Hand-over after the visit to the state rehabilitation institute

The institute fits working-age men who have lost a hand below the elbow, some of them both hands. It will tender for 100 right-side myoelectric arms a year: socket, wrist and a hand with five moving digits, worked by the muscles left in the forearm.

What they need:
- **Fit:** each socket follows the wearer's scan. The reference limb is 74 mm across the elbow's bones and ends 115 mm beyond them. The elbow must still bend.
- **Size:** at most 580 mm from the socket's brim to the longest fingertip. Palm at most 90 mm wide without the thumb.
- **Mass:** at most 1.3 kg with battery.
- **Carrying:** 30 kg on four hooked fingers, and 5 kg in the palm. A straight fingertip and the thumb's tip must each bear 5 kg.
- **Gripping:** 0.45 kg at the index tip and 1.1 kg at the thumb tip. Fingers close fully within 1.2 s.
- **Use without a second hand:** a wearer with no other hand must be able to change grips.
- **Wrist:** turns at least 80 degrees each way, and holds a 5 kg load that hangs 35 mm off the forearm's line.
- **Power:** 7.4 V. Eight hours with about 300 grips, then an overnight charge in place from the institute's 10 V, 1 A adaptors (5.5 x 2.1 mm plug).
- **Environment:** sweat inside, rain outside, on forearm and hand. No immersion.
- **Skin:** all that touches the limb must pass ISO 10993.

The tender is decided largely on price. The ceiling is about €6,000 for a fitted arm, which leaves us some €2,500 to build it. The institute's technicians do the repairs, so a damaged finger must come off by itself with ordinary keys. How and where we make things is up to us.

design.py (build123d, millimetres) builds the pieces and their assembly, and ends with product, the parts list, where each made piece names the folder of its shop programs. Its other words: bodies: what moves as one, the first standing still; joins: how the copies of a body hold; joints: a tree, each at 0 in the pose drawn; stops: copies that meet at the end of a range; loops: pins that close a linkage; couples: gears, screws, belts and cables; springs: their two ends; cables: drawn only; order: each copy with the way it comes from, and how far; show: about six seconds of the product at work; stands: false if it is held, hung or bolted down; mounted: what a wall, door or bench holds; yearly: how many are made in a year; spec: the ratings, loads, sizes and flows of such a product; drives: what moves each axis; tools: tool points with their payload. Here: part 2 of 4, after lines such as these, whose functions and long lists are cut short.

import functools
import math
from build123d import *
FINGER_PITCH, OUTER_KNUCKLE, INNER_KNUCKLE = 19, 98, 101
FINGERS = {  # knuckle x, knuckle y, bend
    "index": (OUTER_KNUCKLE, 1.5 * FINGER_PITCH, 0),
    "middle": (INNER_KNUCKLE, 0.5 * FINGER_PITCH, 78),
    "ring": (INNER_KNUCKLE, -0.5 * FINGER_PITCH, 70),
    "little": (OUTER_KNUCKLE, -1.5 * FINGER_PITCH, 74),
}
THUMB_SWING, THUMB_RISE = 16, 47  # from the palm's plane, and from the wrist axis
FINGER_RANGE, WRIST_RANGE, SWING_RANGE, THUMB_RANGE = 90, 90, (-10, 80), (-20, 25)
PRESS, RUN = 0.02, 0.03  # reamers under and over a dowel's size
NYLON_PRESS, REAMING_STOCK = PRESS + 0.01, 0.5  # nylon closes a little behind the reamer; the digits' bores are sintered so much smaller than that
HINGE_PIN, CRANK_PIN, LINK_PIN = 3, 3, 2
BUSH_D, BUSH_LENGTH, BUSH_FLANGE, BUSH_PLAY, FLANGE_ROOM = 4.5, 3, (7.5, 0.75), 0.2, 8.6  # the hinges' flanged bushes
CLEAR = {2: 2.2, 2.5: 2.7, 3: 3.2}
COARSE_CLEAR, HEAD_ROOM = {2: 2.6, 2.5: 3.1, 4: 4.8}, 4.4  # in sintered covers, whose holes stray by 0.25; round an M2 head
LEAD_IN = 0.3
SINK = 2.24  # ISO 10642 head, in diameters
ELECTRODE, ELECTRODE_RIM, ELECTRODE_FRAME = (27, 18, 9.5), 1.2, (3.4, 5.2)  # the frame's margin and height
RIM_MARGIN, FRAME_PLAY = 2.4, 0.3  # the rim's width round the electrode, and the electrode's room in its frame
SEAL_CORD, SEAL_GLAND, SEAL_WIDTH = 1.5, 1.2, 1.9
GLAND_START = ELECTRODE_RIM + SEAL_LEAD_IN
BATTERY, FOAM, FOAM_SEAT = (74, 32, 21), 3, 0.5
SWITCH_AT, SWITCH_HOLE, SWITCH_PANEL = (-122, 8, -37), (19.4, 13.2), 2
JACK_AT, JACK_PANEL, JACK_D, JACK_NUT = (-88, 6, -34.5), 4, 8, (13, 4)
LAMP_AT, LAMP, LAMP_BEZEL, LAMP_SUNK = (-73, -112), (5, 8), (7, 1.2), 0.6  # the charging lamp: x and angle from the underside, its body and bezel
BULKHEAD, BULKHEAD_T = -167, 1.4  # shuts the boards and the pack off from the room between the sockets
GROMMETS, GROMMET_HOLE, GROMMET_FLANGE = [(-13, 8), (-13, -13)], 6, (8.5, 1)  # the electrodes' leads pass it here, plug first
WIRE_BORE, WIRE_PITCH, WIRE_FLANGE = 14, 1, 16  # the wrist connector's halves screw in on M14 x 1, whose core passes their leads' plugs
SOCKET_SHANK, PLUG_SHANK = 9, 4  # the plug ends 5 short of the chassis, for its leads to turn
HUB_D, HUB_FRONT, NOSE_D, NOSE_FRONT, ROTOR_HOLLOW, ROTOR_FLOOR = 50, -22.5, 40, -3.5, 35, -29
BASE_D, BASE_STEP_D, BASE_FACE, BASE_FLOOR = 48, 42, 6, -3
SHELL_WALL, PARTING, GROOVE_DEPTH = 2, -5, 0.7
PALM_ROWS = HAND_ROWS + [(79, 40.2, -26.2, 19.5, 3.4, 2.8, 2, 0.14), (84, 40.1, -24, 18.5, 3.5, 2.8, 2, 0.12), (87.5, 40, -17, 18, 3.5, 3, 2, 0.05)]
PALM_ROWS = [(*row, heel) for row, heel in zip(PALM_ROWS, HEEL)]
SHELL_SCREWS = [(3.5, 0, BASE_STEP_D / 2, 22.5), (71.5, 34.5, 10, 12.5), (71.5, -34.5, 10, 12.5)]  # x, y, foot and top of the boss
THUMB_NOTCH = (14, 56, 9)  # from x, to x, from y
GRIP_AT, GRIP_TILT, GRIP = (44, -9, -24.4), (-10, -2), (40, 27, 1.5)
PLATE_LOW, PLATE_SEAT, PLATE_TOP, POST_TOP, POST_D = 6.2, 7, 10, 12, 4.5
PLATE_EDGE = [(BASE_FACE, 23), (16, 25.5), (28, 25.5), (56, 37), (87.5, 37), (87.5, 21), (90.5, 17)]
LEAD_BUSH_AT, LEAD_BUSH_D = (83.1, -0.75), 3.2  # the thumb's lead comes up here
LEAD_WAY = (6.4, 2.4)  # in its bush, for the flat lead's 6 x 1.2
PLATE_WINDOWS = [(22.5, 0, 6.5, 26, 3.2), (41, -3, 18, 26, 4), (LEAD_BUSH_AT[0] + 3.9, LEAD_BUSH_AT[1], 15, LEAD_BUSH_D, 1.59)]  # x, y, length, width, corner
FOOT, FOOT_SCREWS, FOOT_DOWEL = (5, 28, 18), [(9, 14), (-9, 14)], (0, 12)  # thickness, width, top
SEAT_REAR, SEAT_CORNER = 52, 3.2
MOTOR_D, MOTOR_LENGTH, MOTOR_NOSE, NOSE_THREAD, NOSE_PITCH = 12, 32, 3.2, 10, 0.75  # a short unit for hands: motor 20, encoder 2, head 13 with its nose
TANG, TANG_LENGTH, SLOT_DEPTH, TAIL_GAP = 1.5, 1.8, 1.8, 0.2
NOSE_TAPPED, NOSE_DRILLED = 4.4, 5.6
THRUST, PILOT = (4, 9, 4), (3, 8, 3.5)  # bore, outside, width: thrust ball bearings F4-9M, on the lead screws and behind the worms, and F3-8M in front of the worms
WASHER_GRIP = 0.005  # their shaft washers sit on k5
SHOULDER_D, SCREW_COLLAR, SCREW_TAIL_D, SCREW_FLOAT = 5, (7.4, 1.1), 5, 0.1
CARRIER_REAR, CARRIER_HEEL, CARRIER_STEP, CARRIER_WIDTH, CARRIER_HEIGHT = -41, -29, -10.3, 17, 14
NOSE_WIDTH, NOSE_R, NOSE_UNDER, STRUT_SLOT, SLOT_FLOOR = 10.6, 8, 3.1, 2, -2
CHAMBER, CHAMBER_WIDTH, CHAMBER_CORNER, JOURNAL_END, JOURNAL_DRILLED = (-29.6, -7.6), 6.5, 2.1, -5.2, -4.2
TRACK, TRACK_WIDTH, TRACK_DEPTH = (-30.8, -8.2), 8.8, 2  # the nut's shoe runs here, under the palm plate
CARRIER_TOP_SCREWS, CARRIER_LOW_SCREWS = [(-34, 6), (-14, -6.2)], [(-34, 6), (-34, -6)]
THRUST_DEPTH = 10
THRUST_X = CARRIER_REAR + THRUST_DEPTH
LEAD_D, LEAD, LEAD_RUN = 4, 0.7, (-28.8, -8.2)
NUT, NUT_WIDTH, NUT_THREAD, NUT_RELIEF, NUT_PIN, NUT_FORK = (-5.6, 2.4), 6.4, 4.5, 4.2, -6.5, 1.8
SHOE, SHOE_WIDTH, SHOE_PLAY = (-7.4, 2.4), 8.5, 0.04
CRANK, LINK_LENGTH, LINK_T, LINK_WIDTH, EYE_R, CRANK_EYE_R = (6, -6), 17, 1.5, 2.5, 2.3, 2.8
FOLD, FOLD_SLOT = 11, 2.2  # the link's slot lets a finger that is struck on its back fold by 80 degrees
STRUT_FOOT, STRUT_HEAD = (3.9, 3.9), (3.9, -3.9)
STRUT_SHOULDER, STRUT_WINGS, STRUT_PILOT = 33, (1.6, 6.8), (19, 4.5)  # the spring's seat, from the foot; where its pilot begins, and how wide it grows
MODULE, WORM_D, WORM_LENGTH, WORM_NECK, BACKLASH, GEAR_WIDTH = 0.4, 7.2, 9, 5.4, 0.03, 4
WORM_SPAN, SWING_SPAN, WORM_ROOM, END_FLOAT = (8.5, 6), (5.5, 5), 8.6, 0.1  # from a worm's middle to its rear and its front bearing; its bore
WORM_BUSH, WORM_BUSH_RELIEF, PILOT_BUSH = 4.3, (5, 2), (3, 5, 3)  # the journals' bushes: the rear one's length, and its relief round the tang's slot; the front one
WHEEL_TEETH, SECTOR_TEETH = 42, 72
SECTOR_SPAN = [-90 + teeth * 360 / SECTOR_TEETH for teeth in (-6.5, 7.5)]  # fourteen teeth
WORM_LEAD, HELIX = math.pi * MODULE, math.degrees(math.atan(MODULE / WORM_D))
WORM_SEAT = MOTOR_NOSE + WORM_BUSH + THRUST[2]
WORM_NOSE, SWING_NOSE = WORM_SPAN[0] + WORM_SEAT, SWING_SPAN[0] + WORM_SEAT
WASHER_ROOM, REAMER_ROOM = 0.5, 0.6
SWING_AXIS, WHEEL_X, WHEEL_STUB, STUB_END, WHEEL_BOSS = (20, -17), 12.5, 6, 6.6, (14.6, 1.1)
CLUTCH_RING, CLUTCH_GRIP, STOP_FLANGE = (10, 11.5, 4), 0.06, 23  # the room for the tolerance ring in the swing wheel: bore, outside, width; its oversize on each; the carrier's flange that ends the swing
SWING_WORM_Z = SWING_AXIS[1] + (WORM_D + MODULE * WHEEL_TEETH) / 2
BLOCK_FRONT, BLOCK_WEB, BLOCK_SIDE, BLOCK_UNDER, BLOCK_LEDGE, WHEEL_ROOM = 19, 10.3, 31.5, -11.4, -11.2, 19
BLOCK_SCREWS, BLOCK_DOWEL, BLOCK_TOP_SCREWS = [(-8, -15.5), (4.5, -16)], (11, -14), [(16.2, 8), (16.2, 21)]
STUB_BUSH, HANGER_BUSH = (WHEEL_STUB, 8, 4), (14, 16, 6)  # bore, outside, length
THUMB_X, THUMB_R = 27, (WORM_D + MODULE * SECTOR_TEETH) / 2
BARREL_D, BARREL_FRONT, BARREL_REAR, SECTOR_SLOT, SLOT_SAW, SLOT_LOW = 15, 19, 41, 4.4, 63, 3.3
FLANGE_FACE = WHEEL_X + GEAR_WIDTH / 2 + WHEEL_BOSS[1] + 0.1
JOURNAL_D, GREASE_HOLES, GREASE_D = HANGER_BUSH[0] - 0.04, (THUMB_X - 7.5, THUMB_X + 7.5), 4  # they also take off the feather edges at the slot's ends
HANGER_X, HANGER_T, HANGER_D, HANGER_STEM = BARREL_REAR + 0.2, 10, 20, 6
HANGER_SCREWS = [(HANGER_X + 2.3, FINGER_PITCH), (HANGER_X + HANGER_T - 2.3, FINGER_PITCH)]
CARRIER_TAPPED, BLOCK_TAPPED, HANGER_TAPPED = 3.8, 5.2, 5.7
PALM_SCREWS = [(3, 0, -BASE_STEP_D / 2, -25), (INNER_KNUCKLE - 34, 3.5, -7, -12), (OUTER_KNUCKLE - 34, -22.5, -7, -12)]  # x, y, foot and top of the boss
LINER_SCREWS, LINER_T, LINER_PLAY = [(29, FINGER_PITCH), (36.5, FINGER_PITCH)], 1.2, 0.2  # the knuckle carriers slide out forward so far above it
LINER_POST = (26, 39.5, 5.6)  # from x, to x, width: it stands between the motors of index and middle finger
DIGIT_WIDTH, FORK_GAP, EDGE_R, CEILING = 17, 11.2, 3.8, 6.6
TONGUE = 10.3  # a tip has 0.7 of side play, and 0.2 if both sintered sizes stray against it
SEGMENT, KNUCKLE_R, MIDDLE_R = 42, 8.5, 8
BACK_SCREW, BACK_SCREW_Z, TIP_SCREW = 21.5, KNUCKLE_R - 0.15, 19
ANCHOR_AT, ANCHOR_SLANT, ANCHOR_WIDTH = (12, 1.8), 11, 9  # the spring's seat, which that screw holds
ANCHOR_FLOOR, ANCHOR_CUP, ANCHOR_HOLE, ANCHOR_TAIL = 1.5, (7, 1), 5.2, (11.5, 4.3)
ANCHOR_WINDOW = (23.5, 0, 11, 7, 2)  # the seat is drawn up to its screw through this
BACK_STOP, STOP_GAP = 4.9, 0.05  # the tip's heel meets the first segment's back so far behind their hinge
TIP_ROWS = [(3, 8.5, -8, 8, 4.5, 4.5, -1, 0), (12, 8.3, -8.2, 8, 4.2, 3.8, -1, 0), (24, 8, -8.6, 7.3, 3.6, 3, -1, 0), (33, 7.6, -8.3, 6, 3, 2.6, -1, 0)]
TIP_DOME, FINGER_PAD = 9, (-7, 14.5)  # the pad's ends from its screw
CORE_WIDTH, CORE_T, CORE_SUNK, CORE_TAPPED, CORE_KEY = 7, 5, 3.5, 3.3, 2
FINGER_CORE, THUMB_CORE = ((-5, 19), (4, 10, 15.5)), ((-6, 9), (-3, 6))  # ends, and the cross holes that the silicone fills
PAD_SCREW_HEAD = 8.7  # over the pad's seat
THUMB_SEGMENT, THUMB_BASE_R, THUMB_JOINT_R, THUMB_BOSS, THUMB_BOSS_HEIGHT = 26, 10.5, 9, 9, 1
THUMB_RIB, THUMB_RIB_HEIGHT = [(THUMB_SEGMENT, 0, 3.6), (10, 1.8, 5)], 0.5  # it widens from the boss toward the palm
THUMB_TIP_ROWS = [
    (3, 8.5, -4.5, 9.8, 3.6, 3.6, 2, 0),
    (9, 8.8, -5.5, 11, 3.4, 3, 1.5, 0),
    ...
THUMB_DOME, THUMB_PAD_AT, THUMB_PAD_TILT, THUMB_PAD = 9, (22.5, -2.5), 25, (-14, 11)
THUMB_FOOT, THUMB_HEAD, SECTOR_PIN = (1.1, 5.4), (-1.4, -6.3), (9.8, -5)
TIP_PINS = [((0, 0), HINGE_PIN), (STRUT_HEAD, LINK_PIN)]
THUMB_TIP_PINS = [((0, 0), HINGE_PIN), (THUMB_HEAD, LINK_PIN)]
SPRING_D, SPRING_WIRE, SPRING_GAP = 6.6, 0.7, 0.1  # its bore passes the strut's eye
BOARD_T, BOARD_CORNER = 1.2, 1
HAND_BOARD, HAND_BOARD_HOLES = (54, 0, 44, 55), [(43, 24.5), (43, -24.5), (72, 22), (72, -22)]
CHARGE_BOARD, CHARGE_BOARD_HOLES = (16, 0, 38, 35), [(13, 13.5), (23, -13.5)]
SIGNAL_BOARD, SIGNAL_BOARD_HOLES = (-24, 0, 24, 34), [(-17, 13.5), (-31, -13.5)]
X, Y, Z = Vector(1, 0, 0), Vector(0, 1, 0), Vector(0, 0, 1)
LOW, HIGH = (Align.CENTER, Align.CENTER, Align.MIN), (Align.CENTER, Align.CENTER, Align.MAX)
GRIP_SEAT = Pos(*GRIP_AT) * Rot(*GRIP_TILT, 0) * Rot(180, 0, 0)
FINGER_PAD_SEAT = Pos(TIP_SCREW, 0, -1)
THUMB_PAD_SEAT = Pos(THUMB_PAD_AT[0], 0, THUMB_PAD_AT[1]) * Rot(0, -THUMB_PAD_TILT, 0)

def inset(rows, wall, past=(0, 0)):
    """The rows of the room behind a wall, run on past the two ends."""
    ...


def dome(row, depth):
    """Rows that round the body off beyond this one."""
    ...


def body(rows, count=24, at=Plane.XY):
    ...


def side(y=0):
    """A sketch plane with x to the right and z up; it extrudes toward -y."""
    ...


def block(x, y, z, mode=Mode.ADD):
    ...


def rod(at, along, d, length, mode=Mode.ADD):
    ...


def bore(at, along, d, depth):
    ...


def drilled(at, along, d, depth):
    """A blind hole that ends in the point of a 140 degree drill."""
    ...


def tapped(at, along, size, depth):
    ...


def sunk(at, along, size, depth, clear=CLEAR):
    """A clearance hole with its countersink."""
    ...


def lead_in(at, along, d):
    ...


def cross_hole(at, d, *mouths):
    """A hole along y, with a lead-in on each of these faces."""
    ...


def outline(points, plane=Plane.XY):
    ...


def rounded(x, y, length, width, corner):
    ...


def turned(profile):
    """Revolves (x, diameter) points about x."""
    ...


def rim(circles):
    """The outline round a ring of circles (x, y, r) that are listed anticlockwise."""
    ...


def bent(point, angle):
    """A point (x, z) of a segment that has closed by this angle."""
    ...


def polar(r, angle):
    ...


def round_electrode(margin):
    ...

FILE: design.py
def make_palm_cover():
    start, end, edge = THUMB_NOTCH
    with BuildPart() as room:
        add(body(inset(PALM_ROWS, SHELL_WALL, (1, -1.8)), 30))
        for x, y, foot, _ in PALM_SCREWS:
            bore((x, y, foot), -Z, 6.6, 30)
        with BuildSketch(Plane(GRIP_SEAT).offset(-SHELL_WALL)):
            RectangleRounded(GRIP[0] + 4, GRIP[1] + 4, 7)
        extrude(amount=10, mode=Mode.SUBTRACT)
    with BuildPart() as part:
        add(body(PALM_ROWS, 30))
        add(room.part, mode=Mode.SUBTRACT)
        block((-5, 100), (-50, 50), (PARTING - 0.2, 40), Mode.SUBTRACT)
        for _, y, _ in FINGERS.values():  # the nuts and links pass here
            block((80, 100), (y - 4, y + 4), (-10, 0), Mode.SUBTRACT)
        with BuildSketch(Plane.XY.offset(-40)):
            with Locations(((start + end) / 2, edge + 25)):
                RectangleRounded(end - start, 50, 5)
        extrude(amount=40, mode=Mode.SUBTRACT)
        with BuildSketch(Plane(GRIP_SEAT)):
            RectangleRounded(GRIP[0] + 0.6, GRIP[1] + 0.6, 5.3)
        extrude(amount=6, mode=Mode.SUBTRACT)
        for x, y, foot, top in PALM_SCREWS:
            bore((x, y, foot), -Z, COARSE_CLEAR[2], 30)
            bore((x, y, top), -Z, HEAD_ROOM, 30)
    return part.part


GRIP_SLOTS = [6 * k for k in range(-2, 3)]


def make_palm_pad():
    with BuildPart() as part:
        with BuildSketch():
            RectangleRounded(*GRIP[:2], 5)
            with Locations(*[(x, 0) for x in GRIP_SLOTS]):
                SlotOverall(GRIP[1] - 8, 2, rotation=90, mode=Mode.SUBTRACT)
        extrude(amount=GRIP[2])
    return part.part


def make_thumb_liner():  # closes the palm behind the thumb
    top, wall_y, wall_x = -CARRIER_HEIGHT / 2 - LINER_PLAY, THUMB_NOTCH[2] - 1.5, HANGER_X + HANGER_T + 6
    start, end, width = LINER_POST
    with BuildPart() as part:
        block((BLOCK_FRONT + 0.5, 70), (wall_y, 45), (top - LINER_T, top))
        block((BLOCK_FRONT + 0.5, wall_x), (wall_y, wall_y + LINER_T), (-35, top))
        block((wall_x, wall_x + LINER_T), (wall_y, 45), (-35, top))
        add(body(inset(PALM_ROWS, SHELL_WALL + 0.5), 30), mode=Mode.INTERSECT)
        block((HANGER_X - 0.5, wall_x), (SWING_AXIS[0] - 5.5, SWING_AXIS[0] + 5.5), (-10, 0), Mode.SUBTRACT)
        block((68, 70), (24, 33), (-10, 0), Mode.SUBTRACT)  # the index nut passes here
        with BuildSketch(Plane.YZ.offset(wall_x)):
            with Locations((SWING_AXIS[0], SWING_AXIS[1] - 10)):
                SlotCenterToCenter(20, MOTOR_D + 1, rotation=90)
        extrude(amount=LINER_T, mode=Mode.SUBTRACT)
        block((start, end), (FINGER_PITCH - width / 2, FINGER_PITCH + width / 2), (top - LINER_T, PLATE_LOW))  # hangs it on the palm plate
        for x, y in LINER_SCREWS:
            bore((x, y, PLATE_LOW), -Z, 3, 4)
    return part.part


# ================================================================ chassis
PLATE_SCREWS = [(x + dx, y + dy) for x, y, _ in FINGERS.values() for dx, dy in CARRIER_TOP_SCREWS]
SEAT_PLAY, HANGER_PLAY = 0.15, 0.05  # in width: beside a knuckle carrier, and beside the hanger, which its seat keeps in line with the gear block
HANGER_SEAT = (HANGER_X + HANGER_T - 1, FINGER_PITCH, 2 * HANGER_T - 2, HANGER_STEM + HANGER_PLAY, 1.6)
HANGER_SHOULDER = (HANGER_X + 1.6, FINGER_PITCH, 3.2, HANGER_STEM + 3.4, 1.59)  # squares the seat's rear end, which sets the thumb's end float
LEAD_RELIEF = (LEAD_BUSH_AT[0] + 3.9, 0, 17, 4, 1.6)  # no thin rib is left between the lead's slot and the middle finger's seat
LOOSE_CLEAR = 2.4  # the block's screws leave its place to its dowel and the plate's underside


def plate_outline():
    with BuildSketch() as sketch:
        Polygon(*[(x, -y) for x, y in PLATE_EDGE], *PLATE_EDGE[::-1], align=None)
        fillet([v for v in sketch.vertices() if v.X > BASE_FACE and abs(v.Y) not in (21, 17)], 3.2)
        fillet([v for v in sketch.vertices() if abs(abs(v.Y) - 21) < 1e-6], 3.2)
    return sketch.sketch


def seat_outline(y):
    """A knuckle carrier's seat; the outer ones are open to the side."""
    more = 8 * math.copysign(abs(y) > FINGER_PITCH, y)
    return rounded(SEAT_REAR + 25, y + more / 2, 50, CARRIER_WIDTH + SEAT_PLAY + abs(more), SEAT_CORNER)


def make_palm_plate():
    with BuildPart() as part:
        extrude(Pos(0, 0, PLATE_LOW) * plate_outline(), PLATE_TOP - PLATE_LOW, dir=Z)
        block((BASE_FACE, BASE_FACE + FOOT[0]), (-FOOT[1] / 2, FOOT[1] / 2), (PLATE_TOP, FOOT[2]))
        for x, y in HAND_BOARD_HOLES:
            rod((x, y, PLATE_TOP), Z, POST_D, POST_TOP - PLATE_TOP)
            bore((x, y, POST_TOP), -Z, 2, 8)
        for _, y, _ in FINGERS.values():
            extrude(seat_outline(y), PLATE_SEAT, dir=Z, mode=Mode.SUBTRACT)
        for pocket in (HANGER_SEAT, HANGER_SHOULDER, LEAD_RELIEF):
            extrude(rounded(*pocket), PLATE_SEAT, dir=Z, mode=Mode.SUBTRACT)
        for window in PLATE_WINDOWS:
            extrude(rounded(*window), PLATE_TOP, dir=Z, mode=Mode.SUBTRACT)
        for x, y in PLATE_SCREWS + HANGER_SCREWS + LINER_SCREWS:
            sunk((x, y, PLATE_TOP), -Z, 2, 5)
        for x, y in BLOCK_TOP_SCREWS:
            bore((x, y, PLATE_TOP), -Z, LOOSE_CLEAR, 5)
        for x, y, *_ in SHELL_SCREWS[1:]:
            bore((x, y, PLATE_TOP), -Z, 2, 5)
        for y, z in FOOT_SCREWS:
            bore((BASE_FACE, y, z), X, CLEAR[3], FOOT[0])
        bore((BASE_FACE, *FOOT_DOWEL), X, HINGE_PIN + RUN, FOOT[0])
        lead_in((BASE_FACE, *FOOT_DOWEL), X, HINGE_PIN)
    return part.part


def motor_seat(mouth, inward, depth):
    """The thread for a gearmotor's nose, and behind it the seat of the bush and the bearing."""
    bore(mouth, inward, NOSE_THREAD, NOSE_TAPPED)
    lead_in(mouth, inward, NOSE_THREAD)
    bore(mouth, inward, NOSE_THREAD - NOSE_PITCH, NOSE_DRILLED)
    bore(mouth, inward, THRUST[1], depth)


def worm_floor(span):
    """How deep the floor lies on which a worm's front thrust bearing stands."""
    return WORM_SEAT + sum(span) + PILOT[2]


def worm_seat(mouth, inward, span):
    motor_seat(mouth, inward, WORM_SEAT + WASHER_ROOM)
    bore(mouth, inward, WORM_ROOM, worm_floor(span))
    bore(mouth, inward, PILOT_BUSH[1], worm_floor(span) + PILOT_BUSH[2])
    lead_in(mouth + inward * worm_floor(span), inward, PILOT_BUSH[1])


def block_outline():
    y, z = SWING_AXIS
    corners = [(y - SWING_NOSE, PLATE_LOW), (y - SWING_NOSE, BLOCK_UNDER), (-12, BLOCK_UNDER), (-12, -20.5), (y - 8, -20.5), (y + 3, z - 7), (y + 8, z - 2), (BLOCK_SIDE, -9), (BLOCK_SIDE, 1), (27, PLATE_LOW)]
    with BuildSketch() as sketch:
        Polygon(*corners, align=None)
    return sketch.sketch


def make_gear_block():
    y, z = SWING_AXIS
    with BuildPart() as part:
        extrude(Plane.YZ.offset(BASE_FACE) * block_outline(), BLOCK_FRONT - BASE_FACE, dir=X)
        block((BLOCK_WEB, BLOCK_FRONT), (-20, 40), (-30, BLOCK_LEDGE), Mode.SUBTRACT)
        bore((BLOCK_WEB, y, z), X, WHEEL_ROOM, 10)
        bore((BASE_FACE, y, z), X, STUB_BUSH[1], 10)
        lead_in((BLOCK_WEB, y, z), -X, STUB_BUSH[1])
        worm_seat(Vector(WHEEL_X, y - SWING_NOSE, SWING_WORM_Z), Y, SWING_SPAN)
        for spot in BLOCK_SCREWS:
            bore((BASE_FACE, *spot), X, CLEAR[3], 5)
        bore((BASE_FACE, *BLOCK_DOWEL), X, HINGE_PIN + RUN, 5)
        lead_in((BASE_FACE, *BLOCK_DOWEL), X, HINGE_PIN)
        for spot in BLOCK_TOP_SCREWS:
            tapped((*spot, PLATE_LOW), -Z, 2, BLOCK_TAPPED)
    return part.part


def hanger_outline():
    with BuildSketch() as sketch:
        with Locations(SWING_AXIS):
            Circle(HANGER_D / 2)
        with Locations((FINGER_PITCH, PLATE_SEAT)):
            Rectangle(HANGER_STEM, 20, align=(Align.CENTER, Align.MAX))
        fillet([v for v in sketch.vertices() if SWING_AXIS[1] + 5 < v.Y < 0], 2.1)
    return sketch.sketch


def make_thumb_hanger():
    with BuildPart() as part:
        extrude(Plane.YZ.offset(HANGER_X) * hanger_outline(), HANGER_T, dir=X)
        bore((HANGER_X, *SWING_AXIS), X, HANGER_BUSH[1], HANGER_T)
        lead_in((HANGER_X, *SWING_AXIS), X, HANGER_BUSH[1])
        for spot in HANGER_SCREWS:
            tapped((*spot, PLATE_SEAT), -Z, 2, HANGER_TAPPED)
    return part.part


def barrel_outline():
    with BuildSketch() as sketch:
        Circle(BARREL_D / 2)
        Rectangle(NOSE_WIDTH, THUMB_R + NOSE_R, align=(Align.CENTER, Align.MIN))
        fillet([v for v in sketch.vertices() if 1 < v.Y < BARREL_D], 5.1)
    return sketch.sketch


def lug_outline():
    """The thumb carrier from the side."""
    with BuildSketch() as sketch:
        with Locations((BARREL_FRONT, 0)):
            Rectangle(BARREL_REAR - BARREL_FRONT, BARREL_D, align=(Align.MIN, Align.CENTER))
        with Locations((THUMB_X, THUMB_R)):
            Circle(NOSE_R)
            Rectangle(2 * NOSE_R, THUMB_R, align=(Align.CENTER, Align.MAX))
        fillet([v for v in sketch.vertices() if abs(v.Y - BARREL_D / 2) < 1e-6 and THUMB_X < v.X < BARREL_REAR - 1], 2.1)
    return sketch.sketch


def stop_outline():
    """The carrier's flange: at each end of the swing one of its flats lies against the gear block's ledge."""
    with BuildSketch() as sketch:
        Circle(STOP_FLANGE / 2)
        for end in SWING_RANGE:
            with PolarLocations(BLOCK_LEDGE - SWING_AXIS[1], 1, 180 + THUMB_SWING + end):
                Rectangle(STOP_FLANGE, 2 * STOP_FLANGE, align=(Align.MIN, Align.CENTER), mode=Mode.SUBTRACT)
        fillet(sketch.vertices().sort_by_distance((0, 0, 0))[0], 3)
    return sketch.sketch


THUMB_FOOT_AT = tuple(a + b for a, b in zip((THUMB_X, THUMB_R), bent(THUMB_FOOT, -THUMB_RISE)))
SPINDLE = [  # end and diameter of the stub, of the tolerance ring's drum, and of the land that centres the wheel
    (STUB_END, WHEEL_STUB - 0.04), (WHEEL_X - GEAR_WIDTH / 2, CLUTCH_RING[0]), (WHEEL_X + GEAR_WIDTH / 2, CLUTCH_RING[1] - 0.04),
]


def make_thumb_carrier():
    with BuildPart() as part:
        extrude(Plane.YZ.offset(BARREL_FRONT) * barrel_outline(), BARREL_REAR - BARREL_FRONT, dir=X)
        extrude(side() * lug_outline(), 10, both=True, mode=Mode.INTERSECT)
        rod((BARREL_REAR, 0, 0), X, JOURNAL_D, THUMB_X + WORM_NOSE - BARREL_REAR)
        chamfer(part.edges().sort_by(Axis.X)[-1], LEAD_IN)
        extrude(Plane.YZ.offset(FLANGE_FACE) * stop_outline(), BARREL_FRONT - FLANGE_FACE, dir=X)
        for x, d in SPINDLE[::-1]:
            rod((x, 0, 0), X, d, FLANGE_FACE - x)
            if x < WHEEL_X:
                chamfer(part.edges().sort_by(Axis.X)[0], LEAD_IN)
        worm_seat(Vector(THUMB_X + WORM_NOSE, 0, 0), -X, WORM_SPAN)
        drilled((THUMB_X + WORM_NOSE, 0, 0), -X, PILOT_BUSH[1] - 0.2, worm_floor(WORM_SPAN) + PILOT_BUSH[2] + REAMER_ROOM)
        bore((THUMB_X, -SECTOR_SLOT / 2, SLOT_LOW + SLOT_SAW / 2), Y, SLOT_SAW, SECTOR_SLOT)
        for x in GREASE_HOLES:
            bore((x, 0, BARREL_D / 2), -Z, GREASE_D, BARREL_D / 2)
        cross_hole((THUMB_X, THUMB_R), HINGE_PIN - PRESS, NOSE_WIDTH / 2)
        cross_hole(THUMB_FOOT_AT, LINK_PIN - PRESS, NOSE_WIDTH / 2)
    return part.part


# ================================================================ finger drive
def carrier_outline():
    """The knuckle carrier from the side."""
    half = CARRIER_HEIGHT / 2
    with BuildSketch() as sketch:
        Circle(NOSE_R)
        with Locations((0, -NOSE_UNDER)):
            Rectangle(20, 10, align=(Align.CENTER, Align.MAX), mode=Mode.SUBTRACT)
        Polygon((CARRIER_REAR, -half), (CARRIER_HEEL, -half), (CARRIER_HEEL + half - NOSE_UNDER, -NOSE_UNDER), (0, -NOSE_UNDER), (0, half), (CARRIER_REAR, half), align=None)
        fillet([v for v in sketch.vertices() if CARRIER_HEEL < v.X < -1 and v.Y > -half + 1], 2.1)
    return sketch.sketch


def chamber_outline():
    return rounded(sum(CHAMBER) / 2, 0, CHAMBER[1] - CHAMBER[0], CHAMBER_WIDTH, CHAMBER_CORNER)


def track_outline():
    return rounded(sum(TRACK) / 2, 0, TRACK[1] - TRACK[0], TRACK_WIDTH, CHAMBER_CORNER)


def make_knuckle_carrier():
    half = CARRIER_HEIGHT / 2
    with BuildPart() as part:
        extrude(side() * carrier_outline(), CARRIER_WIDTH / 2, both=True)
        for way in (1, -1):
            block((CARRIER_STEP, 10), (way * NOSE_WIDTH / 2, way * 10), (-10, 10), Mode.SUBTRACT)
        chamfer([e for e in part.edges().filter_by(Axis.X) if abs(e.center().Y) > NOSE_WIDTH / 2 + 1 and e.center().Z > 0], LEAD_IN)
        block((SLOT_FLOOR, 10), (-STRUT_SLOT / 2, STRUT_SLOT / 2), (-10, 10), Mode.SUBTRACT)
        extrude(chamber_outline(), 10, both=True, mode=Mode.SUBTRACT)
        extrude(Pos(0, 0, half - TRACK_DEPTH) * track_outline(), TRACK_DEPTH, dir=Z, mode=Mode.SUBTRACT)
        motor_seat((CARRIER_REAR, 0, 0), X, THRUST_DEPTH)
        bore((THRUST_X, 0, 0), X, SHOULDER_D, 4)
        drilled((CHAMBER[1] - 1, 0, 0), X, HINGE_PIN, JOURNAL_DRILLED - CHAMBER[1] + 1)
        cross_hole((0, 0), HINGE_PIN - PRESS, NOSE_WIDTH / 2)
        cross_hole(STRUT_FOOT, LINK_PIN - PRESS, NOSE_WIDTH / 2)
        for spot in CARRIER_TOP_SCREWS:
            tapped((*spot, half), -Z, 2, CARRIER_TAPPED)
        for spot in CARRIER_LOW_SCREWS:
            tapped((*spot, -half), Z, 2, CARRIER_TAPPED)
    return part.part


FINGER_NOSE = CARRIER_REAR + MOTOR_NOSE  # every motor is screwed home on its shoulder
SCREW_TAIL, COLLAR_FACE = FINGER_NOSE + TAIL_GAP, THRUST_X - THRUST[2]
COLLAR_BACK = COLLAR_FACE - SCREW_COLLAR[1]
SCREW_PROFILE = [
    (SCREW_TAIL, SCREW_TAIL_D - 0.65), (SCREW_TAIL + 0.3, SCREW_TAIL_D - 0.05), (COLLAR_BACK, SCREW_TAIL_D - 0.05), (COLLAR_BACK, SCREW_COLLAR[0]), (COLLAR_FACE, SCREW_COLLAR[0]),
    (COLLAR_FACE, LEAD_D), (LEAD_RUN[1] - 0.5, LEAD_D), (LEAD_RUN[1], HINGE_PIN - 0.05), (JOURNAL_END - 0.3, HINGE_PIN - 0.05), (JOURNAL_END, HINGE_PIN - 0.65),
]
SCREW_BUSH = (NOSE_THREAD - NOSE_PITCH - 0.1, COLLAR_BACK - SCREW_FLOAT - FINGER_NOSE)  # outside, length


def make_lead_screw():
    """Its collar lies between the thrust bearing, which takes the grip, and a bush on the motor's nose, which takes a push."""
    with BuildPart() as part:
        turned([(SCREW_TAIL, 0), *SCREW_PROFILE, (JOURNAL_END, 0)])
        block((SCREW_TAIL, SCREW_TAIL + SLOT_DEPTH), (-TANG / 2, TANG / 2), (-5, 5), Mode.SUBTRACT)
    return part.part


def make_screw_bush():
    with BuildPart() as part:
        rod((0, 0, 0), X, *SCREW_BUSH)
        bore((0, 0, 0), X, SCREW_TAIL_D, SCREW_BUSH[1])
    return part.part


NUT_LOW, NUT_CORNER, FORK_TOP = NUT_PIN - NUT[1], 1.5, -2.9  # the link tilts as it slides back through the fork
SHOE_LOW, NUT_TOP = CARRIER_HEIGHT / 2 - TRACK_DEPTH + SHOE_PLAY, CARRIER_HEIGHT / 2 - SHOE_PLAY


def nut_outline():
    return rounded(sum(NUT) / 2, 0, NUT[1] - NUT[0], NUT_WIDTH, NUT_CORNER)


def shoe_outline():
    return rounded(sum(SHOE) / 2, 0, SHOE[1] - SHOE[0], SHOE_WIDTH, CHAMBER_CORNER)


def make_lead_nut():
    """The link pulls below the screw: the shoe takes that moment, and the thread is short and slack so as not to share it."""
    with BuildPart() as part:
        extrude(Pos(0, 0, NUT_LOW) * nut_outline(), SHOE_LOW - NUT_LOW, dir=Z)
        extrude(Pos(0, 0, SHOE_LOW) * shoe_outline(), NUT_TOP - SHOE_LOW, dir=Z)
        block((-10, 10), (-NUT_FORK / 2, NUT_FORK / 2), (NUT_LOW, FORK_TOP), Mode.SUBTRACT)
        bore((NUT[0], 0, 0), X, LEAD_D, 10)
        drilled((NUT[0], 0, 0), X, NUT_RELIEF, NUT[1] - NUT[0] - NUT_THREAD)
        cross_hole((0, NUT_PIN), LINK_PIN - PRESS, NUT_WIDTH / 2)
    return part.part


def strut_outline(length, sprung=False):
    """A finger's strut guides its spring, which bears on two wings."""
    with BuildSketch() as sketch:
        Rectangle(length, LINK_WIDTH, align=(Align.MIN, Align.CENTER))
        with Locations((0, 0), (length, 0)):
            Circle(EYE_R)
        fillet([v for v in sketch.vertices() if abs(abs(v.Y) - LINK_WIDTH / 2) < 1e-6], 1.5)
        if sprung:
            (start, pilot), (thick, span) = STRUT_PILOT, STRUT_WINGS
            edge = [(start, LINK_WIDTH), (STRUT_SHOULDER, pilot), (STRUT_SHOULDER, span), (STRUT_SHOULDER + thick, span), (STRUT_SHOULDER + 2 * thick, LINK_WIDTH)]
            Polygon(*[(x, -width / 2) for x, width in edge], *[(x, width / 2) for x, width in edge[::-1]], align=None)
    return sketch.sketch


def strut(length, thickness, sprung=False):
    with BuildPart() as part:
        extrude(strut_outline(length, sprung), thickness)
        with Locations((0, 0), (length, 0)):
            Hole((LINK_PIN + RUN) / 2)
    return part.part


def link_outline():
    return rim([(0, 0, EYE_R), (LINK_LENGTH, 0, CRANK_EYE_R)])


def link_slot():
    with BuildSketch() as sketch:
        with Locations((-(LINK_PIN + RUN) / 2, 0)):
            SlotOverall(FOLD + FOLD_SLOT, FOLD_SLOT, align=(Align.MIN, Align.CENTER))
    return sketch.sketch


STRUT_LENGTH = math.dist(STRUT_FOOT, (SEGMENT + STRUT_HEAD[0], STRUT_HEAD[1]))
THUMB_STRUT_LENGTH = math.dist(THUMB_FOOT, (THUMB_SEGMENT + THUMB_HEAD[0], THUMB_HEAD[1]))


def make_drive_link():
    """It only pulls: the finger's spring keeps the slot's end against the nut's pin."""
    with BuildPart() as part:
        extrude(link_outline(), LINK_T, dir=Z)
        extrude(link_slot(), LINK_T, dir=Z, mode=Mode.SUBTRACT)
        with Locations((LINK_LENGTH, 0)):
            Hole((CRANK_PIN + RUN) / 2)
    return part.part


def make_finger_strut():
    return strut(STRUT_LENGTH, LINK_T, sprung=True)

def make_thumb_strut():
    return strut(THUMB_STRUT_LENGTH, GEAR_WIDTH)


WORM_BUSH_OUTSIDE = [(0, THRUST[1] - 0.04), (WORM_BUSH - LEAD_IN, THRUST[1] - 0.04), (WORM_BUSH, THRUST[1] - 0.04 - 2 * LEAD_IN)]
WORM_BUSH_INSIDE = [(0, WORM_BUSH_RELIEF[0]), (WORM_BUSH_RELIEF[1], WORM_BUSH_RELIEF[0]), (WORM_BUSH_RELIEF[1], THRUST[0] + RUN), (WORM_BUSH, THRUST[0] + RUN)]


def make_worm_bush():
    """The worm's rear journal runs in it, and it backs the thrust bearing against the motor's nose. It is lapped to leave the worm its end float."""
    with BuildPart() as part:
        turned(WORM_BUSH_OUTSIDE + WORM_BUSH_INSIDE[::-1])
    return part.part


# ================================================================ thumb gears
WORM_TOP, WORM_ROOT = WORM_D + 2 * MODULE, WORM_D - 2.5 * MODULE
WORM_FLOOR = 0.27  # width of the groove at its root


def worm_profile(rear, front):
    """With its thrust bearings so far from its middle."""
    tail, end = TAIL_GAP - rear - THRUST[2] - WORM_BUSH, front + PILOT[2] + PILOT_BUSH[2]
    return [
        (tail, THRUST[0] - 0.6), (tail + 0.3, THRUST[0]), (-rear, THRUST[0]), (-rear, WORM_NECK), (-WORM_LENGTH / 2, WORM_NECK),
        (1 - WORM_LENGTH / 2, WORM_TOP), (WORM_LENGTH / 2 - 1, WORM_TOP), (WORM_LENGTH / 2, WORM_NECK), (front - END_FLOAT, WORM_NECK),
        (front - END_FLOAT, PILOT[0]), (end - 0.3, PILOT[0]), (end, PILOT[0] - 0.6),
    ]


WORM_PROFILE, SWING_PROFILE = worm_profile(*WORM_SPAN), worm_profile(*SWING_SPAN)


def worm(profile):
    """Right-handed, one start; at its middle the groove faces +y."""
    tail, end = profile[0][0], profile[-1][0]
    mouth = WORM_FLOOR / 2 + (WORM_TOP + 0.4 - WORM_ROOT) / 2 * math.tan(math.radians(20))
    groove = outline([(-WORM_FLOOR / 2, WORM_ROOT / 2), (WORM_FLOOR / 2, WORM_ROOT / 2), (mouth, WORM_TOP / 2 + 0.2), (-mouth, WORM_TOP / 2 + 0.2)])
    path = Wire([Plane.YZ * Edge.make_helix(WORM_LEAD, WORM_LEAD, WORM_D / 2)])
    turn = Solid.sweep(groove, path, is_frenet=True)
    with BuildPart() as part:
        turned([(tail, 0), *profile, (end, 0)])
        for k in range(-4, 4):
            add(Pos(k * WORM_LEAD, 0, 0) * turn, mode=Mode.SUBTRACT, clean=False)
        block((tail, tail + SLOT_DEPTH), (-TANG / 2, TANG / 2), (-5, 5), Mode.SUBTRACT)
    return part.part


def make_worm():
    return worm(WORM_PROFILE)


def make_swing_worm():  # shorter, so that its motor's lead has room to turn inside the covers
    return worm(SWING_PROFILE)


def gear(teeth):
    """Right-handed helical involute teeth, centred on z = 0, with a tooth toward +x there."""
    pitch, pressure = MODULE * teeth / 2, math.radians(20)
    base, root, top = pitch * math.cos(pressure), pitch - 1.25 * MODULE, pitch + MODULE
    involute = lambda r: math.tan(a := math.acos(min(base / r, 1))) - a
    half = lambda r: math.degrees((math.pi * MODULE / 2 - BACKLASH) / 2 / pitch + involute(pitch) - involute(r))
    edges = []
    for k in range(teeth):
        mid, step = 360 * k / teeth, 360 / teeth
        spot = lambda r, way: polar(r, mid + way * half(r))
        edges += [
            Edge.make_three_point_arc(spot(root, -1), spot(pitch, -1), spot(top, -1)),
            Edge.make_line(spot(top, -1), spot(top, 1)),
            Edge.make_three_point_arc(spot(top, 1), spot(pitch, 1), spot(root, 1)),
            Edge.make_line(spot(root, 1), polar(root, mid + step - half(root))),
        ]
    twist = math.degrees(GEAR_WIDTH * math.tan(math.radians(HELIX)) / pitch)
    return Solid.make_loft([Pos(0, 0, way * GEAR_WIDTH / 2) * Rot(0, 0, way * twist / 2) * Wire(edges) for way in (-1, 1)], ruled=True)


WHEEL_TOP, WHEEL_END = MODULE * (WHEEL_TEETH + 2), GEAR_WIDTH / 2 + WHEEL_BOSS[1]
WHEEL_PROFILE = [(-GEAR_WIDTH / 2, WHEEL_TOP), (GEAR_WIDTH / 2, WHEEL_TOP), (GEAR_WIDTH / 2, WHEEL_BOSS[0]), (WHEEL_END, WHEEL_BOSS[0])]
WHEEL_PHASE = (90 + THUMB_SWING + 90) % (360 / WHEEL_TEETH)  # a tooth stands under the worm


def make_swing_wheel():
    """It drives the carrier through a tolerance ring, whose band slips in its hard, ground bore."""
    with BuildPart() as part:
        add(Plane.YZ * Rot(0, 0, WHEEL_PHASE) * gear(WHEEL_TEETH))
        rod((GEAR_WIDTH / 2, 0, 0), X, *WHEEL_BOSS)
        bore((-GEAR_WIDTH / 2, 0, 0), X, CLUTCH_RING[1], GEAR_WIDTH + WHEEL_BOSS[1])
        lead_in((WHEEL_END, 0, 0), -X, CLUTCH_RING[1])
    return part.part


SECTOR_HUB, SECTOR_EYE, SECTOR_TOP = 3, bent(SECTOR_PIN, -THUMB_RISE), MODULE * (SECTOR_TEETH + 2) / 2


def sector_outline():
    with BuildSketch() as sketch:
        add(rim([(0, 0, SECTOR_HUB), (*polar(10, SECTOR_SPAN[0] + 12), 2), (*polar(10, SECTOR_SPAN[1] - 2), 2), (*SECTOR_EYE, 2.6)]))
        with BuildLine():
            arc = CenterArc((0, 0), SECTOR_TOP, SECTOR_SPAN[0], SECTOR_SPAN[1] - SECTOR_SPAN[0])
            Polyline(arc @ 1, (0, 0), arc @ 0)
        make_face()
    return sketch.sketch


def make_thumb_sector():
    with BuildPart() as part:
        add(gear(SECTOR_TEETH))
        extrude(sector_outline(), GEAR_WIDTH, both=True, mode=Mode.INTERSECT)
        Hole((HINGE_PIN + RUN) / 2)
        with Locations(SECTOR_EYE):
            Hole(CRANK_PIN / 2)  # the pin grips by its grooves
    return part.part


# ================================================================ digits
def pin_slot(hinge, pin, start, end):
    """The curved slot in both cheeks through which the strut's pin goes in, and in which its ends run clear."""
    r, angle = math.hypot(*pin), math.degrees(math.atan2(pin[1], pin[0]))
    with BuildSketch(side()) as sketch:
        with BuildLine():
            arc = CenterArc((hinge, 0), r, angle - end - 2, end - start + 4)
        SlotArc(arc, LINK_PIN + 0.6)
    return sketch.sketch


BUSH_SEAT = NOSE_WIDTH / 2 + BUSH_PLAY + BUSH_FLANGE[1]
ANCHOR_SCREW, ANCHOR_UP = bent((BACK_SCREW - ANCHOR_AT[0], CEILING - ANCHOR_AT[1]), -ANCHOR_SLANT), bent((0, 1), -ANCHOR_SLANT)


def bush_seats(x, stock):
    """A hinge's bore, and the recesses on whose floors its two bushes stop."""
    cross_hole((x, 0), BUSH_D - NYLON_PRESS - stock)
    bore((x, -BUSH_SEAT, 0), Y, FLANGE_ROOM, 2 * BUSH_SEAT)
    for way in (1, -1):
        lead_in((x, way * BUSH_SEAT, 0), Y * way, BUSH_D - NYLON_PRESS)


def anchor_outline():
    """From the side, with x along the spring; its back lies against the first segment's ceiling."""
    (cup, depth), (tail, under) = ANCHOR_CUP, ANCHOR_TAIL
    back = lambda x: (x, ANCHOR_SCREW[1] + (x - ANCHOR_SCREW[0]) * math.tan(math.radians(ANCHOR_SLANT)))
    corner = (depth, cup / 2 + 0.3)
    with BuildSketch() as sketch:
        Polygon((-ANCHOR_FLOOR, -cup / 2 - 0.8), (depth, -cup / 2 - 0.8), corner, (tail, under), back(tail), back(-ANCHOR_FLOOR), align=None)
        fillet(sketch.vertices().sort_by_distance(corner)[0], 1.6)
    return sketch.sketch


def make_spring_anchor():
    """The cup that the finger's spring stands in."""
    with BuildPart() as part:
        extrude(side() * anchor_outline(), ANCHOR_WIDTH / 2, both=True)
        bore((0, 0, 0), X, ANCHOR_CUP[0], ANCHOR_TAIL[0])
        bore((0, 0, 0), -X, ANCHOR_HOLE, ANCHOR_FLOOR)
        bore((ANCHOR_SCREW[0], 0, ANCHOR_SCREW[1]), (-ANCHOR_UP[0], 0, -ANCHOR_UP[1]), 2, 4)  # M2
    return part.part


def make_finger_base(stock=0):
    """The lug that holds the crank pin lies against the carrier's nose when the finger is straight, and meets it again just past closed."""
    half, stop = FORK_GAP / 2, SEGMENT - BACK_STOP - STOP_GAP
    with BuildPart() as part:
        extrude(side() * rim([(0, 0, KNUCKLE_R), (7, -5.3, 4.5), (SEGMENT, 0, MIDDLE_R + 0.2)]), DIGIT_WIDTH / 2, both=True)
        fillet([e for e in part.edges() if abs(e.center().Y) > 1], EDGE_R)
        with BuildSketch(side()):  # the forks and the room between them
            Circle(NOSE_R + 0.3)
            Polygon((-12, -12), (3.3, -12), (3.3, -NOSE_UNDER), (10, -NOSE_UNDER), (13, -7), (32.5, -7), (32.5, -12), (55, -12), (55, 12), (stop, 12), (stop, CEILING), (5, CEILING), (5, 12), (-12, 12), align=None)
            Polygon((3.3, -12), (10, -12), (10, -NOSE_UNDER), (3.3, -NOSE_UNDER), align=None, mode=Mode.SUBTRACT)
            with Locations((SEGMENT, 0)):
                Circle(MIDDLE_R + 0.3)
        extrude(amount=half, both=True, mode=Mode.SUBTRACT)
        block((0, 9.5), (-STRUT_SLOT / 2, STRUT_SLOT / 2), (-12, 0), Mode.SUBTRACT)
        block((0, 14), (-STRUT_SLOT / 2, STRUT_SLOT / 2), (-7, 0), Mode.SUBTRACT)
        extrude(pin_slot(SEGMENT, STRUT_HEAD, 0, FINGER_RANGE), 10, both=True, mode=Mode.SUBTRACT)
        for x in (0, SEGMENT):
            bush_seats(x, stock)
        cross_hole(CRANK, CRANK_PIN - NYLON_PRESS - stock, DIGIT_WIDTH / 2)
        extrude(rounded(*ANCHOR_WINDOW), 12, dir=-Z, mode=Mode.SUBTRACT)
        sunk((BACK_SCREW, 0, BACK_SCREW_Z), -Z, 2, 4)
        bore((BACK_SCREW, 0, BACK_SCREW_Z), Z, SINK * 2, 1)
    return part.part


def pad_room(seat, ends, gap=0):
    """What of a tip is its pad: all under the seat from the first end on, and all beyond the second."""
    start, end = ends[0] - gap, ends[1]
    return Solid.extrude(seat * outline([(start, 0), (start, -20), (30, -20), (30, 20), (end, 20), (end, 0)], side(15)), Plane(seat).y_dir * -30)


def pad_seat(seat, core):
    """The pocket for a pad's core, and its screw from the back."""
    plane, (start, end) = Plane(seat), core[0]
    with Locations(seat * Pos((start + end) / 2, 0, 0)):
        Box(end - start + 0.6, CORE_WIDTH + 0.6, CORE_T - CORE_SUNK, align=LOW, mode=Mode.SUBTRACT)
    sunk(plane.origin + plane.z_dir * PAD_SCREW_HEAD, -plane.z_dir, 2, 10)
    bore(plane.origin + plane.z_dir * PAD_SCREW_HEAD, plane.z_dir, SINK * 2, 8)


@functools.cache
def finger_tip_skin():
    return body(TIP_ROWS + dome(TIP_ROWS[-1], TIP_DOME), 20)


@functools.cache
def thumb_tip_skin():
    return body(THUMB_TIP_ROWS + dome(THUMB_TIP_ROWS[-1], THUMB_DOME), 20)


def make_finger_tip(stock=0):
    with BuildPart() as part:
        add(finger_tip_skin())
        with BuildSketch(side()):  # clear of the first segment's cheeks
            Circle(MIDDLE_R + 0.6)
            Polygon((0, -12), (9.2, -12), (9.2, 0), (5, 0), (5, 12), (0, 12), align=None)
        extrude(amount=10, both=True, mode=Mode.SUBTRACT)
        extrude(side() * rim([(0, 0, MIDDLE_R - 0.1), (9.5, 0, 6)]), TONGUE / 2, both=True)
        block((-BACK_STOP, 0), (-TONGUE / 2, TONGUE / 2), (4, MIDDLE_R - 0.1))  # heel
        add(pad_room(FINGER_PAD_SEAT, FINGER_PAD, 0.1), mode=Mode.SUBTRACT)
        pad_seat(FINGER_PAD_SEAT, FINGER_CORE)
        extrude(outline([(-10, 3), (-4.4, 3), (-4.4, -2.5), (-1, -10), (-10, -10)], side()), SPRING_D / 2 + 0.4, both=True, mode=Mode.SUBTRACT)  # clear of the spring
        block((-10, 2.2), (-STRUT_SLOT / 2, STRUT_SLOT / 2), (-10, 3), Mode.SUBTRACT)
        block((0, 6.7), (-STRUT_SLOT / 2, STRUT_SLOT / 2), (-10, -0.8), Mode.SUBTRACT)
        for spot, d in TIP_PINS:
            cross_hole(spot, d - NYLON_PRESS - stock, TONGUE / 2)
    return part.part


def make_thumb_base(stock=0):
    with BuildPart() as part:
        extrude(side() * rim([(0, 0, THUMB_BASE_R), (THUMB_SEGMENT, -0.6, THUMB_JOINT_R + 0.6), (5, 4.1, 8)]), DIGIT_WIDTH / 2, both=True)
        fillet([e for e in part.edges() if abs(e.center().Y) > 1], EDGE_R)
        with BuildSketch(side()):  # the forks and the room between them
            Polygon((-14, -14), (8.5, -14), (6.5, -5), (6.5, -2.3), (13, -2.3), (15, -8.3), (21, -8.3), (21, -14), (40, -14), (40, 14), (19.5, 14), (19.5, 7.8), (0, 8.3), (0, 14), (-14, 14), align=None)
            Circle(NOSE_R + 0.3)
            with Locations((THUMB_SEGMENT, 0)):
                Circle(THUMB_JOINT_R)
        extrude(amount=FORK_GAP / 2, both=True, mode=Mode.SUBTRACT)
        block((0, 13.5), (-SECTOR_SLOT / 2 - 0.1, SECTOR_SLOT / 2 + 0.1), (-14, 0), Mode.SUBTRACT)
        block((0, 16), (-SECTOR_SLOT / 2 - 0.1, SECTOR_SLOT / 2 + 0.1), (-8.3, 0), Mode.SUBTRACT)
        for way in (1, -1):
            rod((THUMB_SEGMENT, way * (DIGIT_WIDTH / 2 - 1), 0), Y * way, THUMB_BOSS, 1 + THUMB_BOSS_HEIGHT)
            extrude(side(way * (DIGIT_WIDTH / 2 - 1)) * rim(THUMB_RIB), 1 + THUMB_RIB_HEIGHT, dir=Y * way)
        extrude(pin_slot(THUMB_SEGMENT, THUMB_HEAD, *THUMB_RANGE), 10, both=True, mode=Mode.SUBTRACT)
        for x in (0, THUMB_SEGMENT):
            bush_seats(x, stock)
        cross_hole(SECTOR_PIN, CRANK_PIN - NYLON_PRESS - stock, DIGIT_WIDTH / 2)
    return part.part


def make_thumb_tip(stock=0):
    with BuildPart() as part:
        add(thumb_tip_skin())
        with BuildSketch(side()):  # clear of the first segment's cheeks
            Circle(THUMB_JOINT_R + 1.3)
            Polygon((0, -12), (7, -12), (5, 14), (0, 14), align=None)
        extrude(amount=12, both=True, mode=Mode.SUBTRACT)
        extrude(side() * rim([(0, 0, THUMB_JOINT_R - 0.4), (9, 2.2, 6)]), TONGUE / 2, both=True)
        add(pad_room(THUMB_PAD_SEAT, THUMB_PAD, 0.1), mode=Mode.SUBTRACT)
        pad_seat(THUMB_PAD_SEAT, THUMB_CORE)
        block((-10, 2.2), (-SECTOR_SLOT / 2 - 0.1, SECTOR_SLOT / 2 + 0.1), (-10, 7.2), Mode.SUBTRACT)
        for spot, d in THUMB_TIP_PINS:
            cross_hole(spot, d - NYLON_PRESS - stock, TONGUE / 2)
    return part.part


def core_outline(core):
    start, end = core[0]
    return rounded((start + end) / 2, 0, end - start, CORE_WIDTH, 2)


def keyed_block(core):
    with BuildPart() as part:
        extrude(Pos(0, 0, -CORE_SUNK) * core_outline(core), CORE_T, dir=Z)
        for x in core[1]:
            cross_hole((x, -CORE_SUNK / 2), CORE_KEY)
    return part.part


def pad_core(core):
    with BuildPart() as part:
        add(keyed_block(core))
        tapped((0, 0, CORE_T - CORE_SUNK), -Z, 2, CORE_TAPPED)
    return part.part


def make_pad_core():  # the fingertip's bone: it runs on into the pad's nose
    return pad_core(FINGER_CORE)


def make_thumb_core():
    return pad_core(THUMB_CORE)


def pad(skin, seat, ends, core):
    with BuildPart() as part:
        add(seat.inverse() * skin)
        add(pad_room(Pos(), ends), mode=Mode.INTERSECT)
        add(keyed_block(core), mode=Mode.SUBTRACT)
    return part.part


def make_finger_pad():
    return pad(finger_tip_skin(), FINGER_PAD_SEAT, FINGER_PAD, FINGER_CORE)


def make_thumb_pad():
    return pad(thumb_tip_skin(), THUMB_PAD_SEAT, THUMB_PAD, THUMB_CORE)


# ================================================================ linkage
def middle_bend(bend):
    """How far the strut has curled the tip when the knuckle has closed by so much."""
    foot = bent(STRUT_FOOT, -bend)
    reach, arm = math.dist(foot, (SEGMENT, 0)), math.hypot(*STRUT_HEAD)
    toward = math.atan2(foot[1], foot[0] - SEGMENT) + math.acos((reach**2 + arm**2 - STRUT_LENGTH**2) / (2 * reach * arm))
    return math.degrees(math.atan2(STRUT_HEAD[1], STRUT_HEAD[0]) - toward) % 360 if bend else 0


def nut_x(bend):
    x, z = bent(CRANK, bend)
    return x - math.sqrt(LINK_LENGTH**2 - (z - NUT_PIN) ** 2)


def strut_ends(bend):
    """A finger's strut's two pins, in its first segment's frame."""
    x, z = bent(STRUT_HEAD, middle_bend(bend))
    return bent(STRUT_FOOT, -bend), (SEGMENT + x, z)


def spring_ends(bend):
    """The anchor's cup, and the strut's wings, which draw back toward it as the finger closes."""
    return ANCHOR_AT, tuple(foot + (head - foot) * STRUT_SHOULDER / STRUT_LENGTH for foot, head in zip(*strut_ends(bend)))


def spring_length(name):
    return round(math.dist(*spring_ends(FINGERS[name][2])) - SPRING_GAP, 1)


def spring(name):  # the four fingers have the same spring, drawn at the length to which each has pressed it
    with BuildPart() as part:
        Cylinder(SPRING_D / 2, spring_length(name), align=LOW)
        Hole(SPRING_D / 2 - SPRING_WIRE)
    return part.part


def make_index_spring():
    return spring("index")


def make_middle_spring():
    return spring("middle")


def make_ring_spring():
    return spring("ring")


def make_little_spring():
    return spring("little")


# ================================================================ boards
def board(size, holes):
    with BuildPart() as part:
        with BuildSketch():
            with Locations(size[:2]):
                RectangleRounded(*size[2:], BOARD_CORNER)
            with Locations(*holes):
                Circle(CLEAR[2] / 2, mode=Mode.SUBTRACT)
        extrude(amount=BOARD_T)
    return part.part


def make_hand_board():
    return board(HAND_BOARD, HAND_BOARD_HOLES)


def make_charge_board():
    return board(CHARGE_BOARD, CHARGE_BOARD_HOLES)


def make_signal_board():
    return board(SIGNAL_BOARD, SIGNAL_BOARD_HOLES)


# ================================================================ bought parts
def hex_socket(z, across, depth):
    extrude(outline([polar(across / math.sqrt(3), 60 * k) for k in range(6)], Plane.XY.offset(z)), depth, dir=-Z, mode=Mode.SUBTRACT)


def cap_screw(size, length):  # ISO 4762
    head, key = {2: (3.8, 1.5), 3: (5.5, 2.5)}[size]
    with BuildPart() as part:
        Cylinder(head / 2, size, align=LOW)
        chamfer(part.edges().sort_by(Axis.Z)[-1], size / 12)
        Cylinder(size / 2, length, align=HIGH)
        hex_socket(size, key, 0.55 * size)
    return part.part


def button_screw(size, length):  # ISO 7380
    head, height, key = 1.9 * size, 0.55 * size, {3: 2, 4: 2.5}[size]
    with BuildPart() as part:
        with BuildSketch(Plane.XZ):
            with BuildLine():
                Polyline((0.4 * size, height), (0, height), (0, -length), (size / 2, -length), (size / 2, 0), (head / 2, 0), (head / 2, 0.1 * size))
                RadiusArc((head / 2, 0.1 * size), (0.4 * size, height), -size)
            make_face()
        revolve(axis=Axis.Z)
        hex_socket(height, key, 0.6 * height)
    return part.part


def sunk_screw(size, length):  # ISO 10642
    with BuildPart() as part:
        Cone(size / 2, SINK * size / 2, (SINK - 1) * size / 2, align=HIGH)
        Cylinder(size / 2, length, align=HIGH)
        hex_socket(0, {2: 1.3, 2.5: 1.5}[size], 0.44 * size)
    return part.part


def set_screw(size, length):  # ISO 4027, cone point
    with BuildPart() as part:
        Cylinder(size / 2, length, align=HIGH)
        chamfer(part.edges().sort_by(Axis.Z)[0], 3 * size / 8)
        hex_socket(0, size / 2, 2)
    return part.part


def thin_nut():  # ISO 4035 M8 x 1
    with BuildPart() as part:
        with BuildSketch():
            RegularPolygon(JACK_NUT[0] / 2, 6, major_radius=False)
            Circle(JACK_D / 2, mode=Mode.SUBTRACT)
        extrude(amount=JACK_NUT[1])
    return part.part


def dowel(d, length):
    with BuildPart() as part:
        Cylinder(d / 2, length, align=LOW)
        chamfer(part.edges().filter_by(GeomType.CIRCLE), d / 10)
    return part.part


def sleeve(inside, outside, length, align=LOW):
    with BuildPart() as part:
        Cylinder(outside / 2, length, align=align)
        Hole(inside / 2)
    return part.part


def housing_washer(inside, outside, width):
    """A thrust bearing's fixed washer, with its balls and their cage."""
    with BuildPart() as part:
        rod((width, 0, 0), -X, outside, 1)
        rod((width, 0, 0), -X, outside - 0.2, width - 1)
        bore((width, 0, 0), -X, inside + 0.2, width)
    return part.part


def shaft_washer(inside, outside, _):
    with BuildPart() as part:
        rod((0, 0, 0), X, outside - 0.2, 1)
        bore((0, 0, 0), X, inside - WASHER_GRIP, 1)
    return part.part


def tolerance_ring():
    inside, outside, width = CLUTCH_RING
    return sleeve(inside - CLUTCH_GRIP, outside + CLUTCH_GRIP, width)


def hinge_bush():
    """From under its flange."""
    with BuildPart() as part:
        Cylinder(BUSH_FLANGE[0] / 2, BUSH_FLANGE[1], align=HIGH)
        Cylinder(BUSH_D / 2, BUSH_LENGTH - BUSH_FLANGE[1], align=LOW)
        Hole((HINGE_PIN + RUN) / 2)
    return part.part


def motor_case():
    """Along x, with the end of its nose at the origin."""
    with BuildPart() as part:
        rod((0, 0, 0), -X, NOSE_THREAD, MOTOR_NOSE)
        rod((-MOTOR_NOSE, 0, 0), -X, MOTOR_D, MOTOR_LENGTH)
        bore((0, 0, 0), -X, 3.05, 6)
    return part.part


def motor_shaft():
    with BuildPart() as part:
        rod((-6, 0, 0), X, 3, 6 + TANG_LENGTH)
        for way in (1, -1):
            block((TAIL_GAP / 2, 5), (way * (TANG / 2 - 0.02), way * 2), (-2, 2), Mode.SUBTRACT)
    return part.part


def battery():
    with BuildPart() as part:
        Box(*BATTERY, align=LOW)
        fillet(part.edges(), 1.5)
    return part.part


def electrode():
    with BuildPart() as part:
        extrude(round_electrode(0), ELECTRODE[2])
        extrude(round_electrode(SEAL_GLAND - FRAME_PLAY), GLAND_START)  # this neck pushes the O-ring past the frame's lead-in
        extrude(round_electrode(RIM_MARGIN), ELECTRODE_RIM)
        fillet(part.edges().group_by(Axis.Z)[0], 1)
        with GridLocations(9, 0, 3, 1):  # stainless contacts
            Box(5, 12, 0.6, align=HIGH)
    return part.part


def electrode_seal():
    """An O-ring, stretched round an electrode."""
    with BuildPart() as part:
        path = round_electrode(SEAL_GLAND / 2).wire()
        with BuildSketch(Plane(path @ 0, z_dir=path % 0)):
            Circle(SEAL_CORD / 2)
        sweep(path=path)
    return part.part


def rocker_switch():
    with BuildPart() as part:
        Box(21, 15, 2, align=LOW)
        Box(19, 12.8, 11, align=HIGH)
        extrude(outline([(-8, 2), (8, 2), (8, 5), (0, 3.2), (-8, 2.6)], side()), 5, both=True)
        for way in (1, -1):  # snap wings and terminals
            extrude(outline([(way * 9.5, -SWITCH_PANEL), (way * 10.2, -SWITCH_PANEL), (way * 9.5, -SWITCH_PANEL - 4)], side()), 3, both=True)
            block((way * 3.1, way * 3.9), (-2.4, 2.4), (-17, -11))
    return part.part


def jack():
    with BuildPart() as part:
        Cylinder(5, 2, align=LOW)
        Cylinder(4, 8, align=HIGH)
        Cylinder(3.25, 13, align=HIGH)
        bore((0, 0, 2), -Z, 5.6, 9)
        rod((0, 0, -7), Z, 2, 7.5)
    return part.part


def lamp():
    with BuildPart() as part:
        Cylinder(LAMP_BEZEL[0] / 2, LAMP_BEZEL[1], align=LOW)
        fillet(part.edges().sort_by(Axis.Z)[-1], 0.8)
        Cylinder(LAMP[0] / 2, LAMP[1], align=HIGH)
    return part.part


def grommet():
    """Along x, from the bulkhead's rear face."""
    (flange, lip), body_d = GROMMET_FLANGE, GROMMET_HOLE + 0.4
    with BuildPart() as part:
        turned([(-lip, 1.5), (-lip, GROMMET_HOLE - 0.5), (0, GROMMET_HOLE + 1), (0, body_d), (BULKHEAD_T, body_d), (BULKHEAD_T, flange), (BULKHEAD_T + lip, flange), (BULKHEAD_T + lip, 1.5)])
    return part.part


def wrist_socket():
    with BuildPart() as part:
        turned([(ROTOR_FLOOR - SOCKET_SHANK, 0), (ROTOR_FLOOR - SOCKET_SHANK, WIRE_BORE), (ROTOR_FLOOR, WIRE_BORE), (ROTOR_FLOOR, WIRE_FLANGE), (ROTOR_FLOOR + 12, WIRE_FLANGE), (ROTOR_FLOOR + 12, 7), (ROTOR_FLOOR + 1, 7), (ROTOR_FLOOR + 1, 0)])
    return part.part


def wrist_plug():
    with BuildPart() as part:
        turned([(ROTOR_FLOOR + 2, 0), (ROTOR_FLOOR + 2, 6), (ROTOR_FLOOR + 2.5, 6.9), (ROTOR_FLOOR + 12.5, 6.9), (ROTOR_FLOOR + 12.5, WIRE_FLANGE), (BASE_FLOOR, WIRE_FLANGE), (BASE_FLOOR, WIRE_BORE), (BASE_FLOOR + PLUG_SHANK, WIRE_BORE), (BASE_FLOOR + PLUG_SHANK, 0)])
    return part.part


def lead_bush():
    with BuildPart() as part:
        for wall, height in ((0.5, -2.8), (1, 0.6)):
            with BuildSketch():
                SlotOverall(LEAD_WAY[0] + 2 * wall, LEAD_WAY[1] + 2 * wall)
                SlotOverall(*LEAD_WAY, mode=Mode.SUBTRACT)
            extrude(amount=height)
    return part.part
